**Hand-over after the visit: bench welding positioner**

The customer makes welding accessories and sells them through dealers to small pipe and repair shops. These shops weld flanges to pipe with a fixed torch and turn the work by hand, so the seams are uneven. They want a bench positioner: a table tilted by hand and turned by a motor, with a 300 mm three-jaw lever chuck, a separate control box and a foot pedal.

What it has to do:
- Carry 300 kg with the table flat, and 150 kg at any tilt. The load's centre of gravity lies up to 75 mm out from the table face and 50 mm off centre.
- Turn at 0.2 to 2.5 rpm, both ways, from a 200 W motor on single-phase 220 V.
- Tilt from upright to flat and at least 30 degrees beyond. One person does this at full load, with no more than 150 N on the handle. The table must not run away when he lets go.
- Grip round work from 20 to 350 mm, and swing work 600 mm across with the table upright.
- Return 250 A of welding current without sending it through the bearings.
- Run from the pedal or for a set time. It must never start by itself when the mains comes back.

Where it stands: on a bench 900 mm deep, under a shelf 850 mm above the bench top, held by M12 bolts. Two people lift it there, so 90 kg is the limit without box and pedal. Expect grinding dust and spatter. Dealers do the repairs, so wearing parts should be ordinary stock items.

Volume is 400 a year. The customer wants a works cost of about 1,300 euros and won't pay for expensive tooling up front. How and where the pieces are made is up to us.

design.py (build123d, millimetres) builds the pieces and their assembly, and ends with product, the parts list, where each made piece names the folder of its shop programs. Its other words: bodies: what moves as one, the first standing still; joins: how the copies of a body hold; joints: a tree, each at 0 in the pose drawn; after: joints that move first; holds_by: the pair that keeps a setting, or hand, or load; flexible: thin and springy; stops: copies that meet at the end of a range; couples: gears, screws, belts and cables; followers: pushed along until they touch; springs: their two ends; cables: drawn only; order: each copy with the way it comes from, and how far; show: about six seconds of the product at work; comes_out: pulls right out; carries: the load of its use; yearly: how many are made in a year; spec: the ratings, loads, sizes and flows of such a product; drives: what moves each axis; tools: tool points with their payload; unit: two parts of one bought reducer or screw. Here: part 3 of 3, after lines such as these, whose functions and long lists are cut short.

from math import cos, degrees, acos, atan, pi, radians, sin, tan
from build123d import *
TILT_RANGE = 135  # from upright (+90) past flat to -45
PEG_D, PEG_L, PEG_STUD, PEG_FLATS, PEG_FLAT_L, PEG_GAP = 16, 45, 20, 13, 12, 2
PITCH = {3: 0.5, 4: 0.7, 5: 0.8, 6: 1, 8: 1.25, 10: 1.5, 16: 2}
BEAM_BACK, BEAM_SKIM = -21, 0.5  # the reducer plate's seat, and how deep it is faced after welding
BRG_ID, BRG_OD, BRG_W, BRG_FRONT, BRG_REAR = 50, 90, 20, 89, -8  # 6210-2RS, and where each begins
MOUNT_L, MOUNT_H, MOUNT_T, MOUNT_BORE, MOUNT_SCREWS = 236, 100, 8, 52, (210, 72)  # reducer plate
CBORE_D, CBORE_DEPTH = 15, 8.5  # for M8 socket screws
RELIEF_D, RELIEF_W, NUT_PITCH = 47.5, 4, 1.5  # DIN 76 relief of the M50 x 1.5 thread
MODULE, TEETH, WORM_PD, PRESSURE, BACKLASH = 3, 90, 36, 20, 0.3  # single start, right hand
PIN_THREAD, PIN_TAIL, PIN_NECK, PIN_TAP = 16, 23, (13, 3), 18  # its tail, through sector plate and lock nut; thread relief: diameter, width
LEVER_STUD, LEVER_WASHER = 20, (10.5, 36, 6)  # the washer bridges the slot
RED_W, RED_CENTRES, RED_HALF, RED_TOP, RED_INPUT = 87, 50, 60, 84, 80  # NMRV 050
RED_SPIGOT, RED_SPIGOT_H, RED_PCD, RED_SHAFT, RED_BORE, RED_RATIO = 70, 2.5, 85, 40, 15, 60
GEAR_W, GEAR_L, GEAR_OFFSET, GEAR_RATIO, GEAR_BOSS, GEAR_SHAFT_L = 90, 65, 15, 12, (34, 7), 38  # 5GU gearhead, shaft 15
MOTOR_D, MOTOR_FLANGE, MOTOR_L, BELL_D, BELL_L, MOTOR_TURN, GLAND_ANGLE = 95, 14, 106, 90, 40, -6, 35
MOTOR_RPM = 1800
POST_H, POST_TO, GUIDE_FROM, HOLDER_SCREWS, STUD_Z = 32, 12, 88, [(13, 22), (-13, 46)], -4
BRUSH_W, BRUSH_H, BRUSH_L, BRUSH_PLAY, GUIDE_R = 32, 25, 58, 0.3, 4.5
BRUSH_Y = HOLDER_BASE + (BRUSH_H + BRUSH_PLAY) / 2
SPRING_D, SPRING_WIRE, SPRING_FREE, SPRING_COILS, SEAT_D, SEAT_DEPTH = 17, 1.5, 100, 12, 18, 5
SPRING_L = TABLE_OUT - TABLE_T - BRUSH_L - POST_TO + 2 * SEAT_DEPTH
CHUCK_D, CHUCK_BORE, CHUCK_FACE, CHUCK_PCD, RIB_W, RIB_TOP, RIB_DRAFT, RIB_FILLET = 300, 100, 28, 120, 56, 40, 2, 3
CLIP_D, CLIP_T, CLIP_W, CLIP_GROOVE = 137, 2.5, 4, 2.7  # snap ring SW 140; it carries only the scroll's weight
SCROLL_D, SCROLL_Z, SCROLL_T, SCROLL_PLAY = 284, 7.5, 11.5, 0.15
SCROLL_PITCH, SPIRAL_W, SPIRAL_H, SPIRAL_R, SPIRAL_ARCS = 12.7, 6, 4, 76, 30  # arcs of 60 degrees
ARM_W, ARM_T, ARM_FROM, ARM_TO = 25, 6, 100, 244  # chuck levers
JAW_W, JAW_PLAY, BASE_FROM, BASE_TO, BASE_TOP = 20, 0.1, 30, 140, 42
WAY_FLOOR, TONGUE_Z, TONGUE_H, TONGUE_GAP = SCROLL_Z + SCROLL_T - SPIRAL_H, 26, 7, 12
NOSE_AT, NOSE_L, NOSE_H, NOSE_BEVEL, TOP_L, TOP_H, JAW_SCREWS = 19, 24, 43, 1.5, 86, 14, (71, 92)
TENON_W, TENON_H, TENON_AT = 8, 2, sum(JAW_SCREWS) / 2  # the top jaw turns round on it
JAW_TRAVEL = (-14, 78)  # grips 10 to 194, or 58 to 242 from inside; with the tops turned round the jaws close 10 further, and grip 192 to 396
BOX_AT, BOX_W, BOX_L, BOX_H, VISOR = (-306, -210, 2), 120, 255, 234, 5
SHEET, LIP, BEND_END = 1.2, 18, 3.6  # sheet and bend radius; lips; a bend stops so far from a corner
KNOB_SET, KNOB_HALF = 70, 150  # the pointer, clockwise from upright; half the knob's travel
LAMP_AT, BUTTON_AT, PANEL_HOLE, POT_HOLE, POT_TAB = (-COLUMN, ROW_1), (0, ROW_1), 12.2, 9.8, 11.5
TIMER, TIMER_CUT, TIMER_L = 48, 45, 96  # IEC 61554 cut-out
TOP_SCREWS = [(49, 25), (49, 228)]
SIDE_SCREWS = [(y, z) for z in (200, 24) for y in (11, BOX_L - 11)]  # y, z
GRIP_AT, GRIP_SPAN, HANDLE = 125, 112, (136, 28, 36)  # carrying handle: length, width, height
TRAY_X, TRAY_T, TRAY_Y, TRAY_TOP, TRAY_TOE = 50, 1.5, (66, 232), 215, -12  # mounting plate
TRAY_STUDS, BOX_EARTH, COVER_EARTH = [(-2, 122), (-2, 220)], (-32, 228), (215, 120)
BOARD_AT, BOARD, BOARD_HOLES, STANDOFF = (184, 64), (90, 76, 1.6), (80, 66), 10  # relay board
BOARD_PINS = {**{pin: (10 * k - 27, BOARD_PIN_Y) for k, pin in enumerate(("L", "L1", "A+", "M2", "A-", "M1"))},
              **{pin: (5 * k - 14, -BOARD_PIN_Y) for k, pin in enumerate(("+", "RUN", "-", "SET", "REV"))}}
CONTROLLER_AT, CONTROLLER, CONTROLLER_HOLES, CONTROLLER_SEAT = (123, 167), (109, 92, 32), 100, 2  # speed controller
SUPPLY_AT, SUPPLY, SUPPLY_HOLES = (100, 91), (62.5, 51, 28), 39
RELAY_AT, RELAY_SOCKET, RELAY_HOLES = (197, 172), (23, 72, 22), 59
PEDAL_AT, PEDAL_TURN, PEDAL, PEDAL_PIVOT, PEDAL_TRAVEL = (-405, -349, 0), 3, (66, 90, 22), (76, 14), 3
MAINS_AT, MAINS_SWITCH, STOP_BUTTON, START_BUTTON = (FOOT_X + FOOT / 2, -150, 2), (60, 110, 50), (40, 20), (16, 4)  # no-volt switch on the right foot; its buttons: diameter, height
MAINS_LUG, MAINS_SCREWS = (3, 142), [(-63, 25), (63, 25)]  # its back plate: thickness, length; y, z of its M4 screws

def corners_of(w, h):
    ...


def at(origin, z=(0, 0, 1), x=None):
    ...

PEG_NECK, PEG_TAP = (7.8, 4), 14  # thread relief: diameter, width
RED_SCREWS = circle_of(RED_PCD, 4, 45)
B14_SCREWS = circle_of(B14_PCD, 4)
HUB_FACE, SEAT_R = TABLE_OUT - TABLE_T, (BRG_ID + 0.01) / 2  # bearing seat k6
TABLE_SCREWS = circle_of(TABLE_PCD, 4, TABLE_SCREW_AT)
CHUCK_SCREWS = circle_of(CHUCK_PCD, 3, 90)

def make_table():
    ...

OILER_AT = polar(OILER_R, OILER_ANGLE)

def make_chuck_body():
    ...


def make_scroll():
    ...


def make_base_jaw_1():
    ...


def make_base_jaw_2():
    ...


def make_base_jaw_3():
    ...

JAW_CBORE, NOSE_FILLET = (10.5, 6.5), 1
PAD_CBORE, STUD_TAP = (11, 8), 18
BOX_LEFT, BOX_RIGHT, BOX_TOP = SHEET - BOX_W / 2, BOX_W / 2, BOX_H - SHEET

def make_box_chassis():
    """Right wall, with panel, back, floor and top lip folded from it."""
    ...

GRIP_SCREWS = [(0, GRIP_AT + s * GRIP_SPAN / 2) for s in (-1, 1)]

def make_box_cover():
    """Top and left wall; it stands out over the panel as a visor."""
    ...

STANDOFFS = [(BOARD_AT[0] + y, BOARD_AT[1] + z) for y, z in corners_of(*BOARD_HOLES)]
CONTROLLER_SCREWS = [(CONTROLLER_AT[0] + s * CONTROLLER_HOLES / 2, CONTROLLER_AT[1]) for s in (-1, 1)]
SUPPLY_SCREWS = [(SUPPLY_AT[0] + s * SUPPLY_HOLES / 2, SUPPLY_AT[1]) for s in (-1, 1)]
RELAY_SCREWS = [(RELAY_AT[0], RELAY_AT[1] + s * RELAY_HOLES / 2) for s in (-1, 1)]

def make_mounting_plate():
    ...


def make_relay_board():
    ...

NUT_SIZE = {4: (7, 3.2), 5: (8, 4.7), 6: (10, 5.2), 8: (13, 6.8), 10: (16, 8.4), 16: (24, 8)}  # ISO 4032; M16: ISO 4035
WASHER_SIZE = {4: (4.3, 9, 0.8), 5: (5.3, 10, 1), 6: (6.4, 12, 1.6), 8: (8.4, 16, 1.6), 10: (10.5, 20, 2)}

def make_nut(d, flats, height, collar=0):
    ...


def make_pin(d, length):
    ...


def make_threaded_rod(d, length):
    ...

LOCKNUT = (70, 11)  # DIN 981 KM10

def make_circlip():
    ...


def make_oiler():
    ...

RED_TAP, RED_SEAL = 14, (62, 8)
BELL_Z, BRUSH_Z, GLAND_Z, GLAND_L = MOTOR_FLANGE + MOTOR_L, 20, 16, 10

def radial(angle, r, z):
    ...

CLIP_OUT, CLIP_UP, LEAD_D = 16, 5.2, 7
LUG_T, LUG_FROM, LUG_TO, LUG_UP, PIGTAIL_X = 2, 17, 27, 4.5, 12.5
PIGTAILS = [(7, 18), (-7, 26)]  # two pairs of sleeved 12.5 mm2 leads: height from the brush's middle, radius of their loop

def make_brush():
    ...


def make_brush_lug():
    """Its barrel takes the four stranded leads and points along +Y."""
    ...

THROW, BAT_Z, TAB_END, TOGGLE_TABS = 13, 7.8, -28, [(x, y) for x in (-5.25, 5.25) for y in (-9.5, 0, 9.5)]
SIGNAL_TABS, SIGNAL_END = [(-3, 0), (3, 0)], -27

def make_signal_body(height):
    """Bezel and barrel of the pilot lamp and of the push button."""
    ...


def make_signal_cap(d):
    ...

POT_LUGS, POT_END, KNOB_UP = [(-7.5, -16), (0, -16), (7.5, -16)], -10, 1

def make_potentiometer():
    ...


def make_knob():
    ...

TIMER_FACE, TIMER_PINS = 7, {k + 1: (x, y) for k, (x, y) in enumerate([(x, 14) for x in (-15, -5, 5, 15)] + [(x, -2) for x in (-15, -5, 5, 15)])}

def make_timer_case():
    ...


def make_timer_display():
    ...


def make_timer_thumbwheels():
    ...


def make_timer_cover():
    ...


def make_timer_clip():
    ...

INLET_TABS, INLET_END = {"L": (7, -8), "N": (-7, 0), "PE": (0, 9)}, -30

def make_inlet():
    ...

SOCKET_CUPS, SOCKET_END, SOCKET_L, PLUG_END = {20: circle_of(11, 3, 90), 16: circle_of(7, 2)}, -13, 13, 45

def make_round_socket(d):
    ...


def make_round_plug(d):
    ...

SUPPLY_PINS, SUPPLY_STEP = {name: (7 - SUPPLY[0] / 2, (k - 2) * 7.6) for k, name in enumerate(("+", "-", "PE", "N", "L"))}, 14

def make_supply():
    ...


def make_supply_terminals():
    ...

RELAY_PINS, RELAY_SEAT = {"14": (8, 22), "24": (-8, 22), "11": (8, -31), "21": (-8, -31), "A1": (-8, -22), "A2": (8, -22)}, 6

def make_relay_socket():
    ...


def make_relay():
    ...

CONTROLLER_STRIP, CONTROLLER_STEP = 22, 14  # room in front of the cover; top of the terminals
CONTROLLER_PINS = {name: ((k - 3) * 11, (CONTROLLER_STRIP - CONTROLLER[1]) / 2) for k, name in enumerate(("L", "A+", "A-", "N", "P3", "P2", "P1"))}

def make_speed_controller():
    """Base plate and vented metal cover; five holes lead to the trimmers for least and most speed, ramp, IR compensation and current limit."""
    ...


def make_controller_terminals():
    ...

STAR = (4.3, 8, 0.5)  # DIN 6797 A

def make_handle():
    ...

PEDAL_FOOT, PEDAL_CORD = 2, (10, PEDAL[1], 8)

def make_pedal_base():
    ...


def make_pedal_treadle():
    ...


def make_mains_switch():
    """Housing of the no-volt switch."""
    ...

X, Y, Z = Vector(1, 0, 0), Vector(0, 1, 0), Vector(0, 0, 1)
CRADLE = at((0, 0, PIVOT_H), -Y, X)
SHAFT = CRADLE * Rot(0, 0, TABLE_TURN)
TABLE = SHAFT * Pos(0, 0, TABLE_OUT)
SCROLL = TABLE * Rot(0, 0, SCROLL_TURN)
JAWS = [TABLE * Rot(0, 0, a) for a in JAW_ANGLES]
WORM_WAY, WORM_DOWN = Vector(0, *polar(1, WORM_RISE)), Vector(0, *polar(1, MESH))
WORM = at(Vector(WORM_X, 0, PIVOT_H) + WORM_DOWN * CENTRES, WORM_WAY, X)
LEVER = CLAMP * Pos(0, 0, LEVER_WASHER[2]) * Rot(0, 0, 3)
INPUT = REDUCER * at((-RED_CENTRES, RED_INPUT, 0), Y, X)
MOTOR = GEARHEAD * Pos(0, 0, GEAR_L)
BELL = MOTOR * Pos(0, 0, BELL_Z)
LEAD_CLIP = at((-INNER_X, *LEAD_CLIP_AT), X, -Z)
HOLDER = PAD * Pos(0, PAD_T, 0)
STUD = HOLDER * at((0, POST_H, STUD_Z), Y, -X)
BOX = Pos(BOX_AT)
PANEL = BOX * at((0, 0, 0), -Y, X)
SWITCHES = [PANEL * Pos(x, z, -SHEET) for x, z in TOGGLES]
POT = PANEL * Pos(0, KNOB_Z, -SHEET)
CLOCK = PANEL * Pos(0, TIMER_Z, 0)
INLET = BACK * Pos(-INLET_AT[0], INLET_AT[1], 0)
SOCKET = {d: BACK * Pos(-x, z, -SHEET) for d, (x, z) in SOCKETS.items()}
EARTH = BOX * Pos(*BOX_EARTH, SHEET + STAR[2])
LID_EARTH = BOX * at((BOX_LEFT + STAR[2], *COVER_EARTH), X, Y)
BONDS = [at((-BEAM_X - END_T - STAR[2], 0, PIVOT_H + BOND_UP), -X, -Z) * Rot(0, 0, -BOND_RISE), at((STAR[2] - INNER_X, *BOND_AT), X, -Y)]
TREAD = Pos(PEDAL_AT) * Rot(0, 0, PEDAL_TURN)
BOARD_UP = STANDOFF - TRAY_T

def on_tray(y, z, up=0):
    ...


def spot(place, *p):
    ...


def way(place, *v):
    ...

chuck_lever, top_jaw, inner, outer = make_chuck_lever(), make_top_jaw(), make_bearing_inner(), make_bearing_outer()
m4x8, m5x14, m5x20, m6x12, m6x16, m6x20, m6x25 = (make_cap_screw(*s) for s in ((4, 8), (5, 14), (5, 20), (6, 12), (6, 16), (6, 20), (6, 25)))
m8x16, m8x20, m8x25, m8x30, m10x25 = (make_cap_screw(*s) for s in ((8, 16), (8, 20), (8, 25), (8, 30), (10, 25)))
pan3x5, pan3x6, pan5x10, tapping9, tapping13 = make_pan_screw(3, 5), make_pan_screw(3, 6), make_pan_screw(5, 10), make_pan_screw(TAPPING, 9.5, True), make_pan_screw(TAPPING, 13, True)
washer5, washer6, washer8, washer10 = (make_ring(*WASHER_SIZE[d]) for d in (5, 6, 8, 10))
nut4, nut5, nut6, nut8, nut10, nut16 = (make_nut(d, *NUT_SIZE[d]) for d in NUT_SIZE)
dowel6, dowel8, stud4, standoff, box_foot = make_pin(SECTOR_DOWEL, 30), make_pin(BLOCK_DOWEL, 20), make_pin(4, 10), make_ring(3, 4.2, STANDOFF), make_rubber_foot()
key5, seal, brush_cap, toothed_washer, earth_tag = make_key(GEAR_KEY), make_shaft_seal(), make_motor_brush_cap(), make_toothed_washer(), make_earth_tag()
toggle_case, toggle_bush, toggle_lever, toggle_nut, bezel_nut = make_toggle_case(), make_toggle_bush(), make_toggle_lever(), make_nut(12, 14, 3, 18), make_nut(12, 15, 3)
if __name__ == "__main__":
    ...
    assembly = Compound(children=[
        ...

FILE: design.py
        HOLDER * Pos(0, BRUSH_Y, HUB_FACE) * make_brush(),  # Brush-1
        STUD * Pos(0, 0, 45 - STUD_TAP + 1) * make_threaded_rod(10, 45),  # Work lead stud-1
        STUD * make_brush_lug(),  # Brush lug-1
        *[STUD * Pos(0, 0, LUG_T + z) * nut10 for z in (0, NUT_SIZE[10][1] + WASHER_SIZE[10][2])],  # Stud nut
        STUD * Pos(0, 0, LUG_T + NUT_SIZE[10][1]) * washer10,  # Stud washer-1
        TABLE * make_table(),  # Table-1
        *[TABLE * Pos(x, y, -CBORE_DEPTH) * m8x20 for x, y in TABLE_SCREWS],  # Table screw
        TABLE * make_chuck_body(),  # Chuck body-1
        *[TABLE * Pos(x, y, CHUCK_FACE - CBORE_DEPTH) * m8x30 for x, y in CHUCK_SCREWS],  # Chuck screw
        TABLE * Pos(*OILER_AT, CHUCK_FACE) * make_oiler(),  # Oiler-1
        TABLE * Pos(0, 0, SCROLL_Z - CLIP_GROOVE) * make_circlip(),  # Circlip-1
        SCROLL * Pos(0, 0, SCROLL_Z) * make_scroll(),  # Scroll-1
        *[SCROLL * Pos(0, 0, SCROLL_Z - ARM_T) * Rot(0, 0, a) * chuck_lever for a in (0, 180)],  # Chuck lever
        JAWS[0] * make_base_jaw_1(),  # Base jaw 1-1
        JAWS[1] * make_base_jaw_2(),  # Base jaw 2-1
        JAWS[2] * make_base_jaw_3(),  # Base jaw 3-1
        *[jaw * Pos(0, 0, BASE_TOP) * top_jaw for jaw in JAWS],  # Top jaw
        *[jaw * Pos(x, 0, BASE_TOP + TOP_H - JAW_CBORE[1]) * m6x16 for jaw in JAWS for x in JAW_SCREWS],  # Jaw screw
        BOX * make_box_chassis(),  # Box chassis-1
        BOX * make_box_cover(),  # Box cover-1
        *[BOX * place * tapping9 for place in [at((x, y, BOX_H)) for x, y in TOP_SCREWS] + [at((-BOX_RIGHT, y, z), -X) for y, z in SIDE_SCREWS]],  # Cover screw
        BOX * Pos(0, GRIP_AT, BOX_H) * make_handle(),  # Handle-1
        *[BOX * at((x, y, BOX_TOP), -Z) * pan5x10 for x, y in GRIP_SCREWS],  # Handle screw
        *[BOX * Pos(x, BOX_L / 2 + y, -BOX_AT[2]) * box_foot for x, y in corners_of(BOX_W - 30, BOX_L - 30)],  # Box foot
        *[BOX * Pos(x, y, 0) * stud4 for x, y in (*TRAY_STUDS, BOX_EARTH)],  # Floor stud
        LID_EARTH * Pos(0, 0, -STAR[2] - SHEET) * stud4,  # Cover stud-1
        *[place * Pos(0, 0, -STAR[2]) * toothed_washer for place in (EARTH, LID_EARTH, *BONDS)],  # Toothed washer
        *[place * earth_tag for place in (EARTH, LID_EARTH, *BONDS)],  # Earth tag
        *[place * Pos(0, 0, 0.8) * m4x8 for place in BONDS],  # Bond screw
        LID_EARTH * Pos(0, 0, 0.8) * nut4,  # Cover nut-1
        *[place * nut4 for place in (*[BOX * Pos(x, y, SHEET + TRAY_T) for x, y in TRAY_STUDS], EARTH * Pos(0, 0, 0.8))],  # Floor nut
        BOX * make_mounting_plate(),  # Mounting plate-1
        *[on_tray(y, z, -TRAY_T) * standoff for y, z in STANDOFFS],  # Standoff
        on_tray(*BOARD_AT, BOARD_UP) * make_relay_board(),  # Relay board-1
        *[on_tray(y, z, BOARD_UP + BOARD[2]) * pan3x6 for y, z in STANDOFFS],  # Board screw
        on_tray(*CONTROLLER_AT) * make_speed_controller(),  # Speed controller-1
        on_tray(*CONTROLLER_AT) * make_controller_terminals(),  # Controller terminals-1
        *[on_tray(y, z, CONTROLLER_SEAT) * tapping9 for y, z in CONTROLLER_SCREWS],  # Controller screw
        on_tray(*SUPPLY_AT) * make_supply(),  # Power supply-1
        on_tray(*SUPPLY_AT) * make_supply_terminals(),  # Supply terminals-1
        *[on_tray(y, z, -TRAY_T) * Rot(180, 0, 0) * pan3x5 for y, z in SUPPLY_SCREWS],  # Supply screw
        on_tray(*RELAY_AT) * make_relay_socket(),  # Relay socket-1
        on_tray(*RELAY_AT, RELAY_SOCKET[2]) * make_relay(),  # Relay-1
        *[on_tray(y, z, RELAY_SEAT) * tapping13 for y, z in RELAY_SCREWS],  # Relay screw
        *[place * toggle_case for place in SWITCHES],  # Toggle case
        *[place * toggle_bush for place in SWITCHES],  # Toggle bush
        *[place * Pos(0, 0, BAT_Z) * Rot(-THROW, 0, 0) * toggle_lever for place in SWITCHES],  # Toggle lever
        *[place * Pos(0, 0, SHEET) * toggle_nut for place in SWITCHES],  # Toggle nut
        PANEL * Pos(LAMP_AT) * make_signal_body(4),  # Pilot lamp-1
        PANEL * Pos(*LAMP_AT, 1) * make_signal_cap(11.1),  # Lamp lens-1
        PANEL * Pos(BUTTON_AT) * make_signal_body(6),  # Reset button-1
        PANEL * Pos(*BUTTON_AT, 2.5) * make_signal_cap(11),  # Button cap-1
        *[PANEL * at((*p, -SHEET), -Z) * bezel_nut for p in (LAMP_AT, BUTTON_AT)],  # Bezel nut
        POT * make_potentiometer(),  # Potentiometer-1
        POT * make_pin(6, 19),  # Potentiometer shaft-1
        POT * Pos(0, 0, SHEET) * make_nut(9.5, 12.7, 2.5),  # Potentiometer nut-1
        POT * Pos(0, 0, SHEET + KNOB_UP) * Rot(0, 0, 90 - KNOB_SET) * make_knob(),  # Speed knob-1
        POT * Pos(0, 0, SHEET + KNOB_UP + 17.5) * make_pin(15, 1.5),  # Knob cap-1
        CLOCK * make_timer_case(),  # Timer-1
        CLOCK * Pos(0, 12, TIMER_FACE) * make_timer_display(),  # Timer display-1
        CLOCK * Pos(0, -9, TIMER_FACE) * make_timer_thumbwheels(),  # Timer thumbwheels-1
        CLOCK * make_timer_cover(),  # Timer cover-1
        CLOCK * Pos(0, 0, -SHEET) * make_timer_clip(),  # Timer clip-1
        INLET * make_inlet(),  # Mains inlet-1
        SOCKET[20] * make_round_socket(20),  # Motor socket-1
        SOCKET[20] * Pos(0, 0, SHEET) * make_nut(20, 23, 2),  # Motor socket nut-1
        SOCKET[20] * make_round_plug(20),  # Motor plug-1
        SOCKET[16] * make_round_socket(16),  # Pedal socket-1
        SOCKET[16] * Pos(0, 0, SHEET) * make_nut(16, 19, 2),  # Pedal socket nut-1
        SOCKET[16] * make_round_plug(16),  # Pedal plug-1
        TREAD * make_pedal_base(),  # Pedal base-1
        TREAD * make_pedal_treadle(),  # Pedal treadle-1
        Pos(MAINS_AT) * make_mains_switch(),  # Mains switch-1
        Pos(MAINS_AT) * Pos(MAINS_SWITCH[0] / 2, 22, MAINS_SWITCH[2]) * make_pin(*STOP_BUTTON),  # Stop button-1
        Pos(MAINS_AT) * Pos(MAINS_SWITCH[0] / 2, -30, MAINS_SWITCH[2]) * make_pin(*START_BUTTON),  # Start button-1
        *[Pos(MAINS_AT) * at((MAINS_LUG[0], y, z), X) * m4x8 for y, z in MAINS_SCREWS],  # Switch screw
    ])


# ======================================================================== Product
def made(name, material, finish, **more):
    return {name: {"folder": name.lower().replace(" ", "_"), "material": material, "finish": finish, **more}}


def unit(bought, **pieces):
    """The pieces of one bought unit: name = (material, finish, grams, threads...)."""
    return {name.replace("_", " "): {"bought": bought, "material": m, "finish": f, "grams": g, **({"threads": t} if t else {})} for name, (m, f, g, *t) in pieces.items()}


def thread(male, d, pitch, a, b):
    a, b = ([0, 0, p] if isinstance(p, (int, float)) else list(p) for p in (a, b))
    return {"male": male, "d": d, "pitch": pitch, "from": a, "to": b}


def n(name, *numbers):
    """The copies of a piece: the first so many, or from one number to another."""
    first, last = (1, *numbers)[-2:]
    return [f"{name}-{k}" for k in range(first, last + 1)]


def one(*names):
    return [f"{name}-1" for name in names]


def put(copies, direction=None, travel=40, **more):
    copies = [copies] if isinstance(copies, str) else copies
    copies = [c if c[0] == "@" or c[-1].isdigit() and "-" in c else c + "-1" for c in copies]
    return {"put": copies, **({"from": direction, "travel": travel} if direction else {}), **more}

def group(name, *steps):
    return {"group": name, "steps": list(steps)}


def cable(d, finish, points, body="frame"):
    """A lead along straight runs, with bends of a little over three diameters."""
    through, r = [[body, points[0], (points[1] - points[0]).normalized()]], 3.3 * d
    for a, b, c in zip(points, points[1:], points[2:]):
        u, v = (b - a).normalized(), (c - b).normalized()
        back = r * tan(radians(u.get_angle(v)) / 2)
        if back > 0.5:
            through += [[body, b - u * back, u], [body, b + v * back, v]]
    return {"d": d, "finish": finish, "through": through + [[body, points[-1], (points[-1] - points[-2]).normalized()]]}


def tab(place, xy, z, length, lane=None):
    """A terminal and its way out; lane: on to the free side of the box, at that x."""
    points = [spot(place, *xy, z), spot(place, *xy, z + length)]
    return points + ([Vector(BOX_AT[0] + lane, points[1].Y, points[1].Z)] if lane is not None else [])


def toggle(k, pole, row, length, lane=None):
    return tab(SWITCHES[k], TOGGLE_TABS[3 * pole + row + 1], TAB_END, -length, lane)


def supply(pin, length):
    return tab(on_tray(*SUPPLY_AT), SUPPLY_PINS[pin], SUPPLY_STEP, length)


def relay(pin, length):
    return tab(on_tray(*RELAY_AT), RELAY_PINS[pin], RELAY_SOCKET[2] + 1, length)


def controller(pin, length):
    return tab(on_tray(*CONTROLLER_AT), CONTROLLER_PINS[pin], CONTROLLER_STEP, length)


def board(pin, length):
    """The wire leaves its terminal over the board's edge, and turns up."""
    place, (x, y) = on_tray(*BOARD_AT, BOARD_UP + BOARD[2]), BOARD_PINS[pin]
    out = y + (15 if y > 0 else -15)
    return [spot(place, x, y, 3), spot(place, x, out, 3), spot(place, x, out, length)]


def signal(place, pin, length, lane=None):
    return tab(PANEL * Pos(place), SIGNAL_TABS[pin], SIGNAL_END, -length, lane)


def pot(lug, length):
    """Lug 0 is the anticlockwise end of the track."""
    return tab(POT, POT_LUGS[lug], POT_END, -length)


def timer(pin, length):
    return tab(CLOCK, TIMER_PINS[pin], -TIMER_L, -length)


def socket(d, pin, length, lane=None):
    return tab(SOCKET[d], SOCKET_CUPS[d][pin], SOCKET_END, -length, lane)


def inlet(pin, length):
    return tab(INLET, INLET_TABS[pin], INLET_END, -length)


def earth(length, lane):
    return [spot(EARTH, 0, -16, 2.5), spot(EARTH, 0, -16 - length, 2.5), spot(EARTH, lane, -16 - length, 28)]


def wire(colour, a, b, *via, d=2):
    return cable(d, colour + " plastic", [*a, *[spot(BOX, *p) for p in via], *b[::-1]])


def on_cradle(p, direction):
    return ["cradle", spot(CRADLE, *p), way(CRADLE, *direction).normalized()]


S235, S355, C45, CRMO = "mild steel S235", "structural steel S355", "steel C45", "alloy steel 42CrMo4"  # 42CrMo4 is bought quenched and tempered, 300 HB
BLUE, BLACK, BRIGHT = "#1b8fd6 paint", "blackened steel", "bright steel"
GEARMOTOR = "DC gear motor 180 V 200 W 1800 rpm with 5GU spur gearbox 12:1, shaft 15"
GLAND, CLIP_AT = BELL * radial(GLAND_ANGLE, BELL_D / 2, GLAND_Z), (-MOUNT_SCREWS[0] / 2 - CLIP_OUT, MOUNT_SCREWS[1] / 2, BEAM_BACK - MOUNT_T - CLIP_UP)
POWER, MODE, LOCK, DIRECTION = range(4)
END_PLATES = {1: "End plate-1", 2: "Sector plate-1"}
JAW_WAYS = [way(jaw, 1, 0, 0) for jaw in JAWS]
SCROLL_RANGE = [t * 360 / SCROLL_PITCH for t in JAW_TRAVEL]
OUT, IN = -Y, Y  # along the spindle

product = {
    "name": "Rotary welding positioner 300 kg, 200 W, with 300 mm lever chuck",
    "yearly": 400,
    "pieces": {
        **made("Foot", S235, BLUE), **made("Left upright", S355, BLUE), **made("Right upright", S355, BLUE), **made("Pivot boss", S235, BLUE), **made("Pivot cap", S235, BLUE),
        **made("Tie rod", S235, BLACK), **made("Box peg", S235, BLACK, threads=[thread(True, 10, 1.5, -PEG_STUD, -PEG_NECK[1])]),
        **made("Worm block", S235, BLACK), **made("Worm shaft", C45, BLACK), **made("Worm", C45, BLACK), **made("Tilt sector", "phosphor bronze", "bronze"),
        **made("Clamp pin", CRMO, BLACK, threads=[thread(True, PIN_THREAD, PITCH[PIN_THREAD], -PIN_TAIL, -PIN_NECK[1])]), **made("Clamp washer", S355, BLACK),
        **made("Cradle beam", S235, "black paint"), **made("End plate", S235, "black paint"), **made("Sector plate", S235, "black paint"),
        **made("Trunnion", S355, "black paint"), **made("Bearing housing", S355, "black paint"),
        **made("Bearing retainer", S235, BLACK), **made("Inner spacer", S235, BRIGHT), **made("Outer spacer", S235, BRIGHT), **made("Reducer plate", S235, BLACK),
        **made("Motor adapter", "aluminium 6061-T6", "aluminium"), **made("Spindle", C45, BLACK), **made("Table", S235, "nickel"),
        **made("Chuck body", "cast iron", "#1f7a58 paint"), **made("Scroll", C45, BLACK), **made("Chuck lever", S355, BLACK),
        **made("Base jaw 1", C45, BLACK), **made("Base jaw 2", C45, BLACK), **made("Base jaw 3", C45, BLACK), **made("Top jaw", C45, BLACK),
        **made("Insulator", "phenolic laminate", "#c8862a plastic"), **made("Brush holder", "aluminium 6061-T6", "aluminium"), **made("Brush spring", "spring steel", BRIGHT),
        **made("Box chassis", "steel DC01", BLUE), **made("Box cover", "steel DC01", BLUE), **made("Mounting plate", "galvanised steel DX51D", "zinc steel"),
        **made("Relay board", "FR4", "green"),
        **{name: {"bought": size, "finish": finish} for size, finish, names in [
            ("ISO4762 M10x25", BLACK, ["Rod screw"]), ("ISO4762 M6x12", BLACK, ["Peg screw"]), ("ISO4762 M6x16", BLACK, ["Handwheel screw", "Plate screw", "Clip screw"]), ("ISO4762 M8x16", BLACK, ["Block screw"]),
            ("ISO4762 M8x20", BLACK, ["Earth screw"]), ("ISO4762 M8x25", BLACK, ["Gearhead screw"]), ("ISO4762 M8x20", "zinc steel", ["Table screw"]), ("ISO4762 M6x25", BLACK, ["Sector screw"]), ("ISO4762 M8x30", "zinc steel", ["Chuck screw"]),
            ("ISO4762 M6x16", "zinc steel", ["Jaw screw"]), ("ISO4762 M6x20", "zinc steel", ["Insulator screw"]), ("ISO4762 M5x14", "zinc steel", ["Holder screw"]), ("ISO4762 M4x8", "zinc steel", ["Bond screw", "Switch screw"]),
            ("ISO7380 M10x20", "zinc steel", ["Cap screw"]), ("ISO10642 M6x16", BLACK, ["Retainer screw"]), ("ISO10642 M8x20", BLACK, ["Reducer screw"]),
            ("ISO7045 M5x10", "zinc steel", ["Handle screw"]), ("ISO7045 M3x6", "zinc steel", ["Board screw"]), ("ISO7045 M3x5", "zinc steel", ["Supply screw"]),
            ("TAPPING 3.5x9.5", "zinc steel", ["Cover screw", "Controller screw"]), ("TAPPING 3.5x13", "zinc steel", ["Relay screw"]),
            ("ISO4762 M5x20", "zinc steel", ["Adapter screw"]), ("ISO4032 M5", "zinc steel", ["Adapter nut"]), ("ISO4032 M6", "zinc steel", ["Clip nut"]), ("ISO4035 M16", BLACK, ["Clamp nut"]), ("ISO2338 8x20", BRIGHT, ["Block dowel"]),
            ("ISO7089 M5", "zinc steel", ["Holder washer"]), ("ISO7089 M6", "zinc steel", ["Plate washer", "Insulator washer"]),
            ("ISO7089 M8", "zinc steel", ["Earth washer"]), ("ISO7089 M10", "brass", ["Stud washer"]), ("ISO4032 M8", "zinc steel", ["Earth nut"]), ("ISO4032 M10", "brass", ["Stud nut"]),
            ("ROD M10x45", "brass", ["Work lead stud"]), ("ISO4032 M4", "zinc steel", ["Floor nut", "Cover nut"]), ("ISO2338 6x30", BRIGHT, ["Sector dowel"]), ("STUD M4x10", "zinc steel", ["Floor stud", "Cover stud"]), ("STANDOFF M3x10", "zinc steel", ["Standoff"]),
        ] for name in names},
        **unit("flanged composite bush 35 x 39 x 16, flange 47", Pivot_bush=("steel-backed bronze and PTFE", "bronze", 35)),
        **unit("wrapped composite bush 20 x 23 x 15", Worm_bush=("steel-backed bronze and PTFE", "bronze", 11)),
        **unit("thrust ball bearing 51104, 20 x 35 x 10", Thrust_race=("bearing steel 100Cr6", BRIGHT, 14.4), Thrust_washer=("bearing steel 100Cr6", BRIGHT, 14.8),
               Thrust_balls=("bearing steel 100Cr6 balls in a pressed steel cage", BRIGHT, 9.8)),
        **unit("slotted spring pin ISO 8752 5 x 28, heavy duty, 17.54 kN", Worm_pin=("spring steel", BLACK, 2.6)),
        **unit("deep-groove ball bearing 6210-2RS, 50 x 90 x 20", Bearing_inner_ring=("bearing steel 100Cr6", BRIGHT, 150), Bearing_outer_ring=("bearing steel 100Cr6", BRIGHT, 310)),
        **unit("locknut DIN 981 KM10, M50 x 1.5", Locknut=("steel C45", BRIGHT, 140, thread(False, BRG_ID, NUT_PITCH, 0, LOCKNUT[1]))),
        **unit("parallel key DIN 6885 A 8 x 7 x 50", Spindle_key=(C45, BRIGHT, 21)), **unit("parallel key DIN 6885 A 5 x 5 x 20", Handwheel_key=(C45, BRIGHT, 4)),
        **unit("three-spoke handwheel DIN 950, 250, bore 16 with keyway, with revolving handle", Handwheel=("cast iron", "chrome", 2170)),
        **unit("shaft end washer 6.4 x 24 x 4", Handwheel_washer=("steel C45", "zinc steel", 13)),
        **unit("adjustable clamping lever M10 x 20, lever 80 mm, zinc", Clamp_stud=("mild steel", BLACK, 36, thread(True, 10, 1.5, 0, -LEVER_STUD)), Clamp_lever=("zinc", "black paint", 105)),
        **unit("worm gear reducer NMRV 050, 60:1, hollow output 25, input flange IEC 63 B14, input bored 15 to order",
               Reducer_case=("aluminium A380", "#b9bbb6 paint", 1900, *[thread(False, 8, 1.25, (x, y, RED_W / 2), (x, y, RED_W / 2 - RED_TAP)) for x, y in RED_SCREWS]),
               Reducer_wheel=("phosphor bronze", "bronze", 1150), Reducer_worm=("case-hardening steel 16MnCr5", BRIGHT, 410), Reducer_seal=("rubber NBR", "black rubber", 20)),
        **unit(GEARMOTOR, Gearhead_case=("aluminium A380", "#b9bbb6 paint", 1150), Gearhead_shaft=(CRMO, BRIGHT, 260), Gearhead_key=(C45, BRIGHT, 4),
               Motor_shield=("aluminium A380", "#b9b8b6 paint", 280), Motor_stator=("mild steel", "#3a4055 paint", 1650), Motor_armature=("electrical steel M400-50A", "copper", 1700),
               Motor_end_bell=("aluminium A380", "#b9b8b6 paint", 300), Motor_brush_cap=("bakelite", "black plastic", 10)),
        **unit("P-clip 7 x 15, M6", Cable_clip=("mild steel", "zinc steel", 6)),
        **unit("copper-graphite earthing brush 32 x 25 x 58, 300 A", Brush=("copper-graphite", "copper", 240)),
        **unit("flat cable lug 50 mm2, M10", Brush_lug=("copper", "copper", 35)),
        **unit("press-in ball oiler 8 mm", Oiler=("brass C360", "brass", 3)),
        "Circlip": {"bought": "snap ring for shafts SW 140, 137 x 4 x 2.5", "material": "spring steel", "finish": BLACK, "grams": 34, "flexible": True},
        **unit("bridge handle 136 mm, M5 inserts", Handle=("PA6", "black plastic", 55, *[thread(False, 5, 0.8, (0, s * GRIP_SPAN / 2, 0), (0, s * GRIP_SPAN / 2, 12)) for s in (-1, 1)])),
        **unit("self-adhesive rubber foot 16 x 2", Box_foot=("rubber", "black rubber", 0.5)), **unit("toothed lock washer DIN 6797 A M4", Toothed_washer=("spring steel", "zinc steel", 0.1)),
        **unit("ring terminal M4, yellow", Earth_tag=("copper", "tinned", 1.5)),
        **unit("enclosed power supply 230 V to 12 V 15 W, 1.3 A", Power_supply=("aluminium", "aluminium", 122, *[thread(False, 3, 0.5, (s * SUPPLY_HOLES / 2, 0, 0), (s * SUPPLY_HOLES / 2, 0, 4)) for s in (-1, 1)]),
               Supply_terminals=("PBT-GF30 V0", "black plastic", 8)),
        **unit("thyristor DC motor speed controller, 220 V AC to 0-180 V DC, 2 A, with armature voltage feedback, IR compensation, soft start and adjustable current limit",
               Speed_controller=("aluminium", "aluminium", 270), Controller_terminals=("PBT-GF30 V0", "black plastic", 20)),
        **unit("plug-in relay MY2N-D2, coil 12 V, contacts 5 A 250 V, with indicator, coil diode and socket", Relay_socket=("PBT-GF30 V0", "black plastic", 35), Relay=("PC V0", "#d98a2b plastic", 35)),
        **unit("toggle switch E-TEN 1321, two changeover poles, break before make, 15 A 250 V", Toggle_case=("bakelite", "black plastic", 15), Toggle_bush=("brass", "nickel", 8, thread(True, 12, 1, 0.5, 12)), Toggle_lever=("brass", "chrome", 5)),
        **unit("collared panel nut M12 x 1", Toggle_nut=("brass", "nickel", 2, thread(False, 12, 1, 0, 3))), **unit("panel nut M12 x 1", Bezel_nut=("brass", "nickel", 2, thread(False, 12, 1, 0, 3))),
        **unit("signal lamp XD12, red LED, 220 V, black bezel", Pilot_lamp=("PC V0", "black plastic", 5, thread(True, 12, 1, 0, -16)), Lamp_lens=("PC", "#b3121b plastic", 0.6)),
        **unit("panel push button 12 mm, momentary, green, 2 A", Reset_button=("PC V0", "black plastic", 5, thread(True, 12, 1, 0, -16)), Button_cap=("PC", "#13803a plastic", 0.6)),
        **unit("rotary potentiometer 24 mm, 5k linear, 2 W, insulated for 500 V, splined shaft, 3/8 in bush", Potentiometer=("zinc steel", "zinc steel", 20, thread(True, 9.5, 0.794, 1, 9.5)), Potentiometer_shaft=("aluminium", "aluminium", 2)),
        **unit("panel nut 3/8-32", Potentiometer_nut=("brass", "nickel", 1.4, thread(False, 9.5, 0.794, 0, 2.5))),
        **unit("fluted control knob for 6 mm splined shaft, skirt 29", Speed_knob=("ABS", "black plastic", 7), Knob_cap=("aluminium", "aluminium", 0.7)),
        **unit("digital time relay DH48S, 12 V, contact 5 A, with octal socket and dust cover", Timer=("ABS V0", "#d9d7d0 plastic", 130), Timer_display=("PC", "#5a1420 plastic", 1),
               Timer_thumbwheels=("ABS", "#4a4a4c plastic", 3), Timer_cover=("PC", "clear", 8)),
        **unit("panel clip for a 48 mm timer", Timer_clip=("PA6", "#d9d7d0 plastic", 5)),
        **unit("IEC appliance inlet C14, 10 A 250 V, with slow-blow fuse 2 A, snap-in", Mains_inlet=("PA6", "black plastic", 17)),
        **unit("circular panel socket GX20-3 with female contacts, 250 V 10 A", Motor_socket=("zinc", "nickel", 20, thread(True, 20, 1, 0, SOCKET_L))),
        **unit("panel nut M20 x 1", Motor_socket_nut=("brass", "nickel", 2.4, thread(False, 20, 1, 0, 2))),
        **unit("GX aviation plug GX20-3, 250 V, 10 A", Motor_plug=("zinc", "nickel", 41, thread(False, 20, 1, 5, SOCKET_L))),
        **unit("circular panel socket GX16-2, 125 V 7 A", Pedal_socket=("zinc", "nickel", 12, thread(True, 16, 1, 0, SOCKET_L))),
        **unit("panel nut M16 x 1", Pedal_socket_nut=("brass", "nickel", 2, thread(False, 16, 1, 0, 2))),
        **unit("GX aviation plug GX16-2, 125 V, 7 A", Pedal_plug=("zinc", "nickel", 24, thread(False, 16, 1, 5, SOCKET_L))),
        **unit("foot switch TFS-1, momentary, sprung, 10 A 250 V", Pedal_base=("steel DC01", "black paint", 110), Pedal_treadle=("steel DC01", "black paint", 80)),
        **unit("no-volt switch with emergency-stop button, 230 V 10 A, in a housing with mains lead and socket", Mains_switch=("ABS", "#d9d7d0 plastic", 300),
               Stop_button=("ABS", "#b3121b plastic", 25), Start_button=("ABS", "#13803a plastic", 5)),
    },
    "bodies": {
        "frame": n("Foot", 2),
        "handwheel": one("Worm shaft", "Worm", "Worm pin", "Handwheel key", "Handwheel", "Handwheel washer", "Handwheel screw") + n("Thrust washer", 2),
        "cradle": one("Cradle beam", "End plate", "Sector plate", "Bearing housing", "Outer spacer", "Bearing retainer", "Tilt sector", "Clamp pin", "Clamp nut", "Clamp washer", "Reducer plate", "Cable clip",
                      "Reducer case", "Motor adapter", "Gearhead case", "Motor shield", "Motor stator", "Motor end bell", "Insulator", "Brush holder", "Brush spring", "Work lead stud", "Brush lug", "Stud washer")
        + ["Toothed washer-3", "Earth tag-3", "Bond screw-1"]
        + [c for name, count in {"Trunnion": 2, "Pivot cap": 2, "Cap screw": 2, "Bearing outer ring": 2, "Retainer screw": 4, "Sector screw": 5, "Sector dowel": 2, "Reducer screw": 4, "Plate washer": 3,
                                 "Plate screw": 4, "Reducer seal": 2, "Adapter screw": 4, "Adapter nut": 4, "Gearhead screw": 4, "Motor brush cap": 2, "Insulator washer": 4, "Insulator screw": 4,
                                 "Holder washer": 2, "Holder screw": 2, "Stud nut": 2}.items() for c in n(name, count)],
        "clamp": one("Clamp stud", "Clamp lever"),
        "brush": one("Brush"),
        "armature": one("Motor armature"),
        "reducer input": one("Gearhead shaft", "Gearhead key", "Reducer worm"),
        "table": one("Spindle", "Inner spacer", "Locknut", "Spindle key", "Reducer wheel", "Table", "Chuck body", "Oiler", "Circlip") + n("Bearing inner ring", 2) + n("Table screw", 4) + n("Chuck screw", 3),
        "scroll": one("Scroll") + n("Chuck lever", 2),
        **{f"jaw {k}": [f"Base jaw {k}-1", f"Top jaw-{k}", *n("Jaw screw", 2 * k - 1, 2 * k)] for k in (1, 2, 3)},
        **{name: [f"Toggle lever-{k + 1}"] for k, name in enumerate(("power", "mode", "lock", "direction"))},
        "speed": one("Potentiometer shaft", "Speed knob", "Knob cap"),
        "reset": one("Button cap"),
        "pedal": one("Pedal treadle"),
    },
    # All welds are MIG. Each trunnion is welded round its collar with a 5 mm fillet, on the outer side of its plate; the housing's tail is welded in its bevel and faced flush with the beam.
    # The welded cradle is finished between centres on both journals; reducer seat, bearing bore and the sector's dowel holes are then cut from the journals.
    # Locknut, the cap, handwheel and peg screws and the screws of sector, worm block, reducer, adapter and gearhead go in with threadlocker. Worm, sector and thrust bearings are greased.
    "joins": [
        ["Left upright-1", "Foot-1", "weld"], ["Right upright-1", "Foot-2", "weld"], ["Pivot boss-1", "Left upright-1", "weld"], ["Pivot boss-2", "Right upright-1", "weld"],
        ["Bearing housing-1", "Cradle beam-1", "weld"], ["Oiler-1", "Chuck body-1", "press"], ["Speed knob-1", "Potentiometer shaft-1", "press"],
        ["Lamp lens-1", "Pilot lamp-1", "press"], ["Timer clip-1", "Timer-1", "clamp"], ["Mains inlet-1", "Box chassis-1", "snap"],
        *[join for k in (1, 2) for join in (
            [f"Trunnion-{k}", END_PLATES[k], "weld"], [END_PLATES[k], "Cradle beam-1", "weld"], [f"Chuck lever-{k}", "Scroll-1", "weld"],
            [f"Pivot bush-{k}", f"Pivot boss-{k}", "press"], [f"Worm bush-{k}", "Worm block-1", "press"], [f"Block dowel-{k}", "Worm block-1", "press"],
            [f"Sector dowel-{k}", "Sector plate-1", "press"], [f"Bearing inner ring-{k}", "Spindle-1", "press"])],
        ["Worm pin-1", "Worm shaft-1", "press"], ["Worm pin-1", "Worm-1", "press"],
        *[[c, "Box chassis-1", "press"] for c in n("Floor stud", 3)], ["Cover stud-1", "Box cover-1", "press"],
        *[[c, "Mounting plate-1", "press"] for c in n("Standoff", 4)], *[[c, "Box chassis-1", "glue"] for c in n("Box foot", 4)],
    ],
    "joints": [
        {"name": "tilt", "type": "hinge", "on": "frame", "moves": "cradle", "at": CRADLE.position, "axis": -X, "range": [0, TILT_RANGE], "after": {"clamp": 90}, "holds_by": ["Tilt sector-1", "Worm-1"]},
        {"name": "handwheel", "type": "hinge", "on": "frame", "moves": "handwheel", "at": WORM.position, "axis": WORM_WAY, "range": [0, TILT_RANGE * TEETH], "after": {"clamp": 90}, "holds_by": ["Worm-1", "Tilt sector-1"]},
        {"name": "clamp", "type": "screw", "on": "cradle", "moves": "clamp", "at": LEVER.position, "axis": X, "pitch": 1.5, "range": [0, 9 * 360], "comes_out": True},
        {"name": "rotation", "type": "hinge", "on": "cradle", "moves": "table", "at": TABLE.position, "axis": OUT},
        {"name": "reducer input", "type": "hinge", "on": "cradle", "moves": "reducer input", "at": INPUT.position, "axis": Z},
        {"name": "armature", "type": "hinge", "on": "cradle", "moves": "armature", "at": MOTOR.position, "axis": Z},
        {"name": "brush", "type": "slide", "on": "cradle", "moves": "brush", "at": spot(HOLDER, 0, BRUSH_Y, HUB_FACE), "axis": IN, "range": [0, 10]},
        # The jaws close until their noses meet. Outward nothing stops them: past this range they wind out of the scroll.
        {"name": "scroll", "type": "hinge", "on": "table", "moves": "scroll", "at": TABLE.position, "axis": IN, "range": SCROLL_RANGE, "holds_by": ["Scroll-1", "Base jaw 1-1"]},
        *[{"name": f"jaw {k + 1}", "type": "slide", "on": "table", "moves": f"jaw {k + 1}", "at": spot(JAWS[k], TENON_AT, 0, TONGUE_Z), "axis": JAW_WAYS[k], "range": JAW_TRAVEL, "comes_out": True} for k in range(3)],
        # Toggles and knob keep their setting by a spring or by friction inside each bought unit.
        *[{"name": name, "type": "hinge", "on": "frame", "moves": name, "at": spot(SWITCHES[k], 0, 0, BAT_Z), "axis": X, "range": [0, 2 * THROW], "holds_by": [f"Toggle lever-{k + 1}", f"Toggle bush-{k + 1}"]}
          for k, name in enumerate(("power", "mode", "lock", "direction"))],
        {"name": "speed", "type": "hinge", "on": "frame", "moves": "speed", "at": POT.position, "axis": Y, "range": [-KNOB_HALF - KNOB_SET, KNOB_HALF - KNOB_SET], "holds_by": one("Potentiometer shaft", "Potentiometer")},
        # Button and pedal are not held: a spring inside each bought unit sends them back
        {"name": "reset", "type": "slide", "on": "frame", "moves": "reset", "at": spot(PANEL, *BUTTON_AT, 0), "axis": Y, "range": [0, 1.5], "holds_by": one("Button cap", "Reset button")},
        {"name": "pedal", "type": "hinge", "on": "frame", "moves": "pedal", "at": spot(TREAD, 0, *PEDAL_PIVOT), "axis": way(TREAD, 1, 0, 0), "range": [0, PEDAL_TRAVEL], "holds_by": one("Pedal treadle", "Pedal base")},
    ],
    "stops": [{"joint": "tilt", "at": end, "between": one("Clamp pin", "Right upright")} for end in (0, TILT_RANGE)],
    "couples": [
        {"follows": "tilt", "drive": "handwheel", "ratio": 1 / TEETH, "between": one("Tilt sector", "Worm")},
        {"follows": "reducer input", "drive": "rotation", "ratio": RED_RATIO, "between": one("Reducer worm", "Reducer wheel"), "unit": True},
        {"follows": "armature", "drive": "reducer input", "ratio": GEAR_RATIO, "between": one("Motor armature", "Gearhead shaft"), "unit": True},
        *[{"follows": f"jaw {k}", "drive": "scroll", "ratio": SCROLL_PITCH / 360, "between": one(f"Base jaw {k}", "Scroll")} for k in (1, 2, 3)],
    ],
    "followers": [{"joint": "brush", "between": one("Brush", "Table"), "toward": -1}],
    "springs": [{"copy": "Brush spring-1", "from": ["cradle", spot(HOLDER, 0, BRUSH_Y, POST_TO - SEAT_DEPTH)], "to": ["brush", spot(HOLDER, 0, BRUSH_Y, POST_TO - SEAT_DEPTH + SPRING_L)]}],
    # The motor gives 0.89 N m an ampere; through 720:1 at 40 % that is 256 N m an ampere above its idle 0.1 A. The reducer's rated 95 N m takes 0.47 A,
    # and the controller's current limit is set to 0.68 A, where the table stalls at the reducer's peak of 150 N m.
    "drives": [{"joint": "rotation", "by": one("Motor stator", "Motor armature"), "rated": 95, "peak": 150, "speed": MOTOR_RPM * 6 / RED_RATIO / GEAR_RATIO}],
    # The rating is 150 kg, 50 off the spindle, with the table upright, and 300 kg with it flat; only the first, which loads the drives more, is listed
    "tools": [{"on": "Chuck body-1", "at": spot(TABLE, 50, 0, BASE_TOP + NOSE_H), "payload_kg": 150}],
    "carries": [{"on": n("Top jaw", 3), "newtons": 1470}],
    # Mains, 220 V 1.4 A: no-volt switch with emergency stop > inlet and its slow 2 A fuse > power toggle (both poles) > pilot lamp, 12 V supply, and through the relay board's 8 A run relay the speed controller.
    # Armature, 13 to 170 V DC, 0.68 A at most: controller > relay board (run relay, reversing relay; 220 ohm brake when stopped) > 10 A GX20 socket > motor lead.
    # The controller ramps up from zero in 0.5 s at each start, and holds the knob's speed by armature voltage and IR compensation. Its trimmers end the knob at 0.2 and, clockwise, 2.5 rpm.
    # Control, 12 V 1.3 A from the supply, to the auto/foot toggle. Foot: the pedal feeds the plug-in relay's coil (A2 is plus); with the lock toggle on, the relay holds itself by 11-14.
    # Contact 21-24 works the board's run relay. The direction toggle carries only 12 V: any move of it has the board stop and brake the motor before it reverses.
    # All wires in the box are insulated for 300 V; the 12 V ones stay 3 mm from the others, which include the potentiometer's.
    # Letting go of the pedal, the lock toggle, the timer, the power toggle or the emergency stop cuts the drive. The worm holds the table; there is no holding brake, encoder or fan.
    # Earth: inlet > floor stud > supply and cover stud, and through the motor lead to the cradle > bonding strap, past the lined pivot bushes > frame. Strap and cover wire are 4 mm2; their tags sit on masked metal.
    # Welding return, 300 A: the table's unplated back > brush > four stranded leads > work lead stud.
    "cables": [
        {"d": LEAD_D, "finish": "black rubber", "through": [
            ["cradle", spot(GLAND, 0, 0, 0), way(GLAND, 0, 0, 1)], ["cradle", spot(GLAND, 0, 0, GLAND_L), way(GLAND, 0, 0, 1)], on_cradle((17, 285, -128), (-0.35, -0.65, -0.65)),
            on_cradle((-35, 185, -142), (-0.65, -0.75, 0)), on_cradle((-110, 120, -108), (-0.4, -0.55, 0.7)), on_cradle((CLIP_AT[0], CLIP_AT[1] + 15, CLIP_AT[2]), (0, -1, 0)),
            on_cradle((CLIP_AT[0], CLIP_AT[1] - 10, CLIP_AT[2]), (0, -1, 0)), on_cradle((CLIP_AT[0], -22, -66), (0, -0.7, -0.7)),
            # The free loop between the two clips is longest with the table upright, and goes slack as it tilts.
            ["frame", [-163, -2, 316], [-0.25, -0.1, -0.95]], *[["frame", spot(LEAD_CLIP, -CLIP_OUT, y, CLIP_UP), Y] for y in (-10, 10)],
            ["frame", [-176, 108, 270], [-0.1, 0.8, -0.6]], ["frame", [-200, 136, 212], [-0.4, 0.1, -0.9]],
            ["frame", [-228, 135, 145], [-0.42, 0, -0.9]], ["frame", [-258, 132, 82], [-0.45, -0.2, -0.87]], ["frame", spot(SOCKET[20], 0, 0, PLUG_END), -Y]]},
        {"d": 5, "finish": "black rubber", "through": [
            ["frame", spot(TREAD, *PEDAL_CORD), way(TREAD, 0, 1, 0)], ["frame", [-403, -200, 7], Y], ["frame", [-402, -30, 3], Y], ["frame", [-398, 110, 3], Y], ["frame", [-365, 150, 20], [0.85, 0, 0.5]], ["frame", spot(SOCKET[16], 0, 0, PLUG_END), -Y]]},
        *[{"d": 6, "finish": "black fabric", "through": [  # each lies in a loop, with slack for more than the brush's 15 mm of wear
            ["brush", spot(HOLDER, s * PIGTAIL_X, BRUSH_Y + row, HUB_FACE - BRUSH_L), IN], ["brush", spot(HOLDER, s * (PIGTAIL_X + 18), BRUSH_Y + row, HUB_FACE - BRUSH_L - 18), X * s],
            ["cradle", spot(HOLDER, s * (PIGTAIL_X + 18 + loop), BRUSH_Y + 25, HUB_FACE - BRUSH_L - 21), Z], ["cradle", spot(HOLDER, s * (PIGTAIL_X + 18), BRUSH_Y + 25 + loop, HUB_FACE - BRUSH_L - 25), -X * s],
            ["cradle", spot(STUD, -s * (PIGTAIL_X + 18 - loop), LUG_TO + 18, LUG_UP + 18), -Z], ["cradle", spot(STUD, -s * (PIGTAIL_X + 18 - loop), LUG_TO, LUG_UP), IN]]} for row, loop in PIGTAILS for s in (-1, 1)],
        {"d": 4, "finish": "green plastic", "through": [  # the bonding strap is longest with the table upright, and bows rearward as it tilts
            ["cradle", spot(BONDS[0], 0, -16, 2.5), way(BONDS[0], 0, -1, 0)], ["frame", spot(BONDS[1], 0, -16, 2.5), way(BONDS[1], 0, 1, 0)]]},
        # Mains, armature and potentiometer
        wire("brown", inlet("L", 66), toggle(POWER, 0, 0, 6)), wire("blue", inlet("N", 91), toggle(POWER, 1, 0, 6)), wire("green", inlet("PE", 7), earth(9, 1)),
        wire("brown", toggle(POWER, 0, -1, 6), supply("L", 37)), wire("blue", toggle(POWER, 1, -1, 36, 11), supply("N", 19)), wire("green", earth(9, 8), supply("PE", 12)),
        wire("brown", toggle(POWER, 0, -1, 9), signal(LAMP_AT, 1, 15), d=1.5), wire("blue", toggle(POWER, 1, -1, 11), signal(LAMP_AT, 0, 18), d=1.5),
        wire("brown", supply("L", 8), board("L", 19)), wire("brown", board("L1", 18), controller("L", 7)), wire("blue", supply("N", 40), controller("N", 26)),
        wire("red", controller("A+", 7), board("A+", 18)), wire("black", controller("A-", 7), board("A-", 18)),
        wire("red", board("M1", 32), socket(20, 1, 10, 3)), wire("black", board("M2", 65), socket(20, 2, 6)), wire("green", earth(9, 21), socket(20, 0, 6)),
        wire("yellow", pot(0, 6), controller("P1", 6), d=1.5), wire("yellow", pot(1, 10), controller("P2", 21), d=1.5), wire("yellow", pot(2, 8), controller("P3", 23), d=1.5),
        wire("green", earth(16, -20), [spot(LID_EARTH, 0, -16, 2.5), spot(LID_EARTH, 0, -40, 2.5)], (-52, 130, 20), (-52, 130, 70), d=4),  # with slack to lay the cover aside
        # 12 V
        wire("orange", supply("+", 24), board("+", 32), d=1.5), wire("orange", board("+", 56), relay("21", 8), d=1.5), wire("orange", supply("+", 11), toggle(MODE, 0, 0, 12), d=1.5),
        wire("grey", supply("-", 23), board("-", 27), d=1.5), wire("grey", board("-", 27), relay("A1", 14), d=1.5), wire("grey", supply("-", 13), timer(2, 6), d=1.5),
        wire("orange", toggle(MODE, 0, 1, 6), socket(16, 0, 6), d=1.5), wire("white", socket(16, 1, 6), relay("A2", 6), d=1.5), wire("white", relay("14", 35), relay("A2", 35), d=1.5),
        wire("orange", toggle(MODE, 0, 1, 8), toggle(LOCK, 0, 0, 9), d=1.5), wire("violet", toggle(LOCK, 0, -1, 47), relay("11", 6), d=1.5), wire("violet", timer(5, 6), relay("11", 18), d=1.5),
        wire("orange", toggle(MODE, 0, -1, 6), signal(BUTTON_AT, 0, 6), d=1.5), wire("white", signal(BUTTON_AT, 1, 6), toggle(MODE, 1, 0, 6), d=1.5), wire("white", toggle(MODE, 1, 0, 6), relay("14", 6), d=1.5),
        wire("orange", toggle(MODE, 0, -1, 18), timer(8, 13), d=1.5), wire("white", toggle(MODE, 1, -1, 8), timer(7, 15), d=1.5), wire("white", relay("24", 54), board("RUN", 28), d=1.5),
        wire("orange", toggle(MODE, 0, 0, 19), toggle(DIRECTION, 0, 0, 7), d=1.5), wire("white", toggle(DIRECTION, 0, 1, 29), board("REV", 47), d=1.5), wire("grey", timer(2, 10), toggle(DIRECTION, 1, 0, 6), d=1.5),
        wire("violet", toggle(DIRECTION, 1, -1, 13), toggle(DIRECTION, 1, 1, 7), d=1.5), wire("violet", toggle(DIRECTION, 1, 1, 7), board("SET", 23), (-24, 118, 94), d=1.5),
    ],
    "order": [
        put("Foot-2"), put("Right upright", Z), put("Pivot boss-2", X), put("Pivot bush-2", -X),  # the right frame is bolted to the bench by its anchor holes
        *[group(f"end {k}", put(END_PLATES[k]), put(f"Trunnion-{k}", X * s)) for k, s in ((1, -1), (2, 1))],
        group("cradle", put("Cradle beam"), put("Bearing housing", OUT, 100), put("@end 1", -X), put("@end 2", X),
              put(["Bearing outer ring-1", "Bearing inner ring-1"], OUT, 130), put("Outer spacer", OUT, 110), put("Inner spacer", OUT, 110), put(["Bearing outer ring-2", "Bearing inner ring-2"], OUT),
              put("Bearing retainer", OUT), put(n("Retainer screw", 4), OUT), put("Spindle", OUT, 240), put("Locknut", IN, 120), put("Spindle key", way(SHAFT, 1, 0, 0), 20),
              put(n("Sector dowel", 2), X), put("Tilt sector", -X, 30), put(n("Sector screw", 5), X), put("Clamp pin", X), put("Clamp nut", -X, 20),
              put("Toothed washer-3", -X, 15), put("Earth tag-3", -X, 15), put("Bond screw-1", -X)),
        put("@cradle", -X, 60), put("Pivot cap-2", X), put("Cap screw-2", X),
        group("worm", put("Worm block"), put("Worm bush-1", -WORM_WAY), put("Worm bush-2", WORM_WAY), *[put([f"Thrust {part}-{k}" for part in ("race", "balls", "washer")], -X) for k in (1, 2)],
              put("Worm", -X, 45), put("Worm shaft", WORM_WAY, 130), put("Worm pin", WORM_DOWN)),
        put("@worm", WORM_DOWN, 60), put(n("Block dowel", 2), X), put(n("Block screw", 4), X),
        put("Clamp washer", X), put(["Clamp stud", "Clamp lever"], X, 50),
        put(n("Tie rod", 3), -X), put(n("Rod screw", 3), X),
        group("left frame", put("Foot-1"), put("Left upright", Z), put("Pivot boss-1", -X), put("Pivot bush-1", X),
              put("Earth washer-1", X), put("Earth screw", X), put("Earth washer-2", -X), put("Earth nut", -X),
              put("Cable clip-2", X), put("Clip screw", X), put("Clip nut", -X)),
        put("@left frame", -X, 60), put(n("Rod screw", 4, 5), -X), put("Box peg", -X), put("Peg screw", -X), put("Pivot cap-1", -X), put("Cap screw-1", -X),
        put("Toothed washer-4", X, 15), put("Earth tag-4", X, 15), put("Bond screw-2", X),
        group("reducer", put(["Reducer case", "Reducer wheel", "Reducer worm", *n("Reducer seal", 2)]), put("Motor adapter", Z), put(n("Adapter screw", 4), Z),
              *[put(f"Adapter nut-{k + 1}", path=[Z * -8.3, way(INPUT, x, y, 0) * 1.5]) for k, (x, y) in enumerate(B14_SCREWS)], put("Reducer plate", OUT), put(n("Reducer screw", 4), OUT)),
        put("@reducer", IN, 110), put([*n("Plate washer", 3), "Cable clip"], IN, 140), put(n("Plate screw", 4), IN, 140),
        put(["Gearhead case", "Gearhead shaft", "Gearhead key", "Motor shield", "Motor stator", "Motor armature", "Motor end bell", *n("Motor brush cap", 2)], Z, 50), put(n("Gearhead screw", 4), Z),
        put("Handwheel key", WORM_DOWN, 15), put("Handwheel", WORM_WAY), put("Handwheel washer", WORM_WAY), put("Handwheel screw", WORM_WAY),
        group("earthing", put("Brush holder"), put("Insulator", -Z), put(n("Holder washer", 2), -Z), put(n("Holder screw", 2), -Z),
              put("Work lead stud", Z), put("Brush lug", Z), put("Stud nut-1", Z), put("Stud washer", Z), put("Stud nut-2", Z)),
        put("@earthing", Z), put(n("Insulator washer", 4), Z), put(n("Insulator screw", 4), Z), put("Brush spring", OUT, 130), put("Brush", OUT, 70),
        put("Table", OUT), put(n("Table screw", 4), OUT),
        group("scroll", put("Scroll"), put(n("Chuck lever", 2), IN)),
        group("chuck", put("Chuck body"), put("Oiler", OUT), *[put(f"Base jaw {k + 1}", JAW_WAYS[k], 130) for k in range(3)], put("@scroll", IN), put("Circlip", IN),
              put(n("Top jaw", 3), OUT), put(n("Jaw screw", 6), OUT)),
        put("@chuck", OUT), put(n("Chuck screw", 3), OUT),
        group("electrics", put("Mounting plate"), put(n("Standoff", 4), X), put("Relay board", -X), put(n("Board screw", 4), -X),
              put(["Power supply", "Supply terminals"], -X), put(n("Supply screw", 2), X), put(["Relay socket", "Relay"], -X), put(n("Relay screw", 2), -X),
              put(["Speed controller", "Controller terminals"], -X), put(n("Controller screw", 2), -X)),
        group("lid", put("Box cover"), put("Handle", Z), put(n("Handle screw", 2), -Z),
              put("Cover stud", -X), put("Toothed washer-2", X, 15), put("Earth tag-2", X, 15), put("Cover nut", X, 15)),
        group("box", put("Box chassis"), put(n("Floor stud", 3), -Z), put(n("Box foot", 4), -Z),
              *[put([f"Toggle {part}-{k}" for part in ("case", "bush", "lever")], path=[[0, 14, 0], [0, 36, -4], [-130, 0, 0]]) for k in (1, 4, 3, 2)], put(n("Toggle nut", 4), path=[[0, -13, 0], [0, -22, 5]]),
              put("@electrics", path=[[0, 0, 9.5], [-15, 0, 0], [0, 0, 240]]), put("Toothed washer", Z, 15), put("Earth tag", Z, 15), put(n("Floor nut", 3), Z, 15),
              put(["Pilot lamp", "Lamp lens"], -Y), put(["Reset button", "Button cap"], -Y), put(n("Bezel nut", 2), Y, 30),
              put(["Potentiometer", "Potentiometer shaft"], path=[[0, 40, 0], [-100, 0, 0]]), put("Potentiometer nut", -Y), put(["Speed knob", "Knob cap"], -Y),
              put(["Timer", "Timer display", "Timer thumbwheels", "Timer cover"], -Y, 110), put("Timer clip", path=[[0, 98, 0], [-100, 0, 0]]),
              put("Mains inlet", Y), *[put(name, path=[[0, -35, 0], [-110, 0, 0]]) for name in ("Motor socket", "Pedal socket")], put(["Motor socket nut", "Pedal socket nut"], Y),
              put("@lid", Z, 250), put(n("Cover screw", 2), Z), put(n("Cover screw", 3, 6), -X)),
        put("@box", Z), put(["Motor plug", "Pedal plug"], Y), put(["Pedal base", "Pedal treadle"], Z), put(["Mains switch", "Stop button", "Start button"], X), put(n("Switch screw", 2), X),
    ],
    "show": [
        {"move": {"scroll": 720}, "seconds": 1.2},
        {"move": {"clamp": 90}, "seconds": 0.4},
        {"move": {"handwheel": 90 * TEETH}, "seconds": 2},
        {"move": {"handwheel": 45 * TEETH, "scroll": 0}, "seconds": 1.2},
        {"move": {"clamp": 0, "mode": 2 * THROW, "lock": 2 * THROW, "speed": 60}, "seconds": 0.4},
        {"move": {"pedal": PEDAL_TRAVEL}, "seconds": 0.2},
        {"move": {"rotation": 240}, "seconds": 2.5, "steady": True},
    ],
    "spec": {"grams": 73400, "volts": 220, "watts": 200,
             "work": [{"drive": "scroll", "by": "arm", "out": "jaw 1", "travel": JAW_TRAVEL[1] - JAW_TRAVEL[0], "newtons": 2000}, {"drive": "handwheel", "by": "arm", "out": "tilt", "travel": TILT_RANGE, "newtons": 380000}]},
}
